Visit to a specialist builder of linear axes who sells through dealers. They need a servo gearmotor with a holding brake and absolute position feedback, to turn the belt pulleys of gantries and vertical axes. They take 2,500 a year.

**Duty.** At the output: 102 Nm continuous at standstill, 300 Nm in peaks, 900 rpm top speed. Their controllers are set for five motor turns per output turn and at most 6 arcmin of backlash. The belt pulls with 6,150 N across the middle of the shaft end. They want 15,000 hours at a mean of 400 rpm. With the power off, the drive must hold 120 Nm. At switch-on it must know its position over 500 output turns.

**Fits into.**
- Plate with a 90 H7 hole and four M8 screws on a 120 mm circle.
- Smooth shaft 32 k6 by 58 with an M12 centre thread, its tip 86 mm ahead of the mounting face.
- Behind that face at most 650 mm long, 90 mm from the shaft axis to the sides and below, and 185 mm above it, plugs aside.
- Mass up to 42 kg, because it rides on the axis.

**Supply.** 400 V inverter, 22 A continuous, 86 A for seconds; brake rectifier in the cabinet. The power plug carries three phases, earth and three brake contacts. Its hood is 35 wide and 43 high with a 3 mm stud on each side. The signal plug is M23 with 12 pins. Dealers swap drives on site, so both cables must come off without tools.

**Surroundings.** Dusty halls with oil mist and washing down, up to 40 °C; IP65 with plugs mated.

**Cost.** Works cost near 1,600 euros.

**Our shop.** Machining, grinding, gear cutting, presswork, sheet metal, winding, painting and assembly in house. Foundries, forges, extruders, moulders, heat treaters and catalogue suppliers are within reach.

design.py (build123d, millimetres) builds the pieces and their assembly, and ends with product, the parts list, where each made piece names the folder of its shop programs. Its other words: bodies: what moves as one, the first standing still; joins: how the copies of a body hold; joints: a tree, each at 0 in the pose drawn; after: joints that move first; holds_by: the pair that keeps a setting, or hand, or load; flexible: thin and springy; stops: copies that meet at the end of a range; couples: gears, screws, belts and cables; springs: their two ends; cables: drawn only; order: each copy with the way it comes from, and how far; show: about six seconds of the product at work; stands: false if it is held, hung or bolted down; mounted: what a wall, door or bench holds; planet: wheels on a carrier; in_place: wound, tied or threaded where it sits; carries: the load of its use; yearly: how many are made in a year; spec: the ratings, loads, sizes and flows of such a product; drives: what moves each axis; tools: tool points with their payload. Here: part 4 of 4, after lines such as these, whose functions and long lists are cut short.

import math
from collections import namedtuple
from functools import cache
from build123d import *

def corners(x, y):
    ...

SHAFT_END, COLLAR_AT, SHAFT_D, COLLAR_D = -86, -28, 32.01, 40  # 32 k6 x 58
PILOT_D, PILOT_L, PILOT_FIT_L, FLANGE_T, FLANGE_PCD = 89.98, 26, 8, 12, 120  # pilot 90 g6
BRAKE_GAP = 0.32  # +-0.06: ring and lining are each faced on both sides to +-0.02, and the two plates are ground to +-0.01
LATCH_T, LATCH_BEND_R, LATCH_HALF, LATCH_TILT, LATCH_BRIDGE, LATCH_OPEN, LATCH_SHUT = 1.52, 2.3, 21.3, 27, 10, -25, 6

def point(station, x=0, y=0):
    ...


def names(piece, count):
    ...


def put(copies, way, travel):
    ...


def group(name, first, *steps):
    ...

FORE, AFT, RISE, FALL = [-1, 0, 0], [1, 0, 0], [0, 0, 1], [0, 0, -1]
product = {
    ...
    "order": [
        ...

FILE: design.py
        put("Cap O-ring-1", AFT, 10), put("Encoder cap-1", AFT, 15), put(names("Cap ring", 4), AFT, 10), put(names("Cap screw", 4), AFT, 45),
        put("Lead grommet-1", RISE, 15), put("Earth washer-1", RISE, 10), put("Earth lug-1", RISE, 10), put("Earth washer-2", RISE, 10), put("Earth screw-1", RISE, 15),
        put("Elbow gasket-1", RISE, 15), put("Power elbow-1", RISE, 20), put(names("Elbow washer", 4), RISE, 70), put(names("Elbow screw", 4), RISE, 80),
        group("connector", "Connector frame-1", put("Power insert-1", FORE, 35)),
        put("Frame gasket-1", AFT, 10), put("@connector", AFT, 20), put(names("Frame washer", 4), AFT, 20), put(names("Frame screw", 4), AFT, 35),
        put(names("Latch washer", 2), RISE, 15), put("Latch-1", RISE, 40), put("Latch pin-1", [0, 1, 0], 10), put("Latch pin-2", [0, -1, 0], 10),
        put("Gear O-ring-1", FORE, 40), put("@gear unit", FORE, 65),
        *[{"put": [f"Nut-{k + 1}"], "path": [[10, 0, 0], [0, x, y]]} for k, (x, y) in enumerate(corners(30, 30))],
        # 0.08 litres of polyglycol oil go in before the plug; the oil is no piece
        put("Plug ring-1", RISE, 15), put("Oil plug-1", RISE, 25), put(["Rating plate-1", "Warning label-1"], RISE, 10),
    ],
    "show": [
        {"move": {"latch": LATCH_OPEN}, "seconds": 0.5}, {"move": {"latch": LATCH_SHUT}, "seconds": 0.5}, {"move": {"brake": BRAKE_GAP, "disc": BRAKE_GAP / 2}, "seconds": 0.3},
        {"move": {"output": 360}, "seconds": 2.2}, {"move": {"output": 0}, "seconds": 1.8}, {"move": {"brake": 0, "disc": 0}, "seconds": 0.3}, {"move": {"latch": 0}, "seconds": 0.4},
    ],
    "stands": False,
    "mounted": ["Gear housing-1"],
    "spec": {
        "grams": 35000,  # estimated: a 27 kg motor with brake and an 8 kg gear unit
        "volts": 400, "ip": 65,  # with both plugs mated
        "mates": [["Gear housing-1", f"PCD {FLANGE_PCD}"], ["Output shaft-1", "M12"]],
        "loads": [{"on": "Output shaft-1", "newtons": 6150, "way": FALL, "at": point((SHAFT_END + COLLAR_AT) / 2)}, {"joint": "output", "newton_metres": 300}],
    },
}
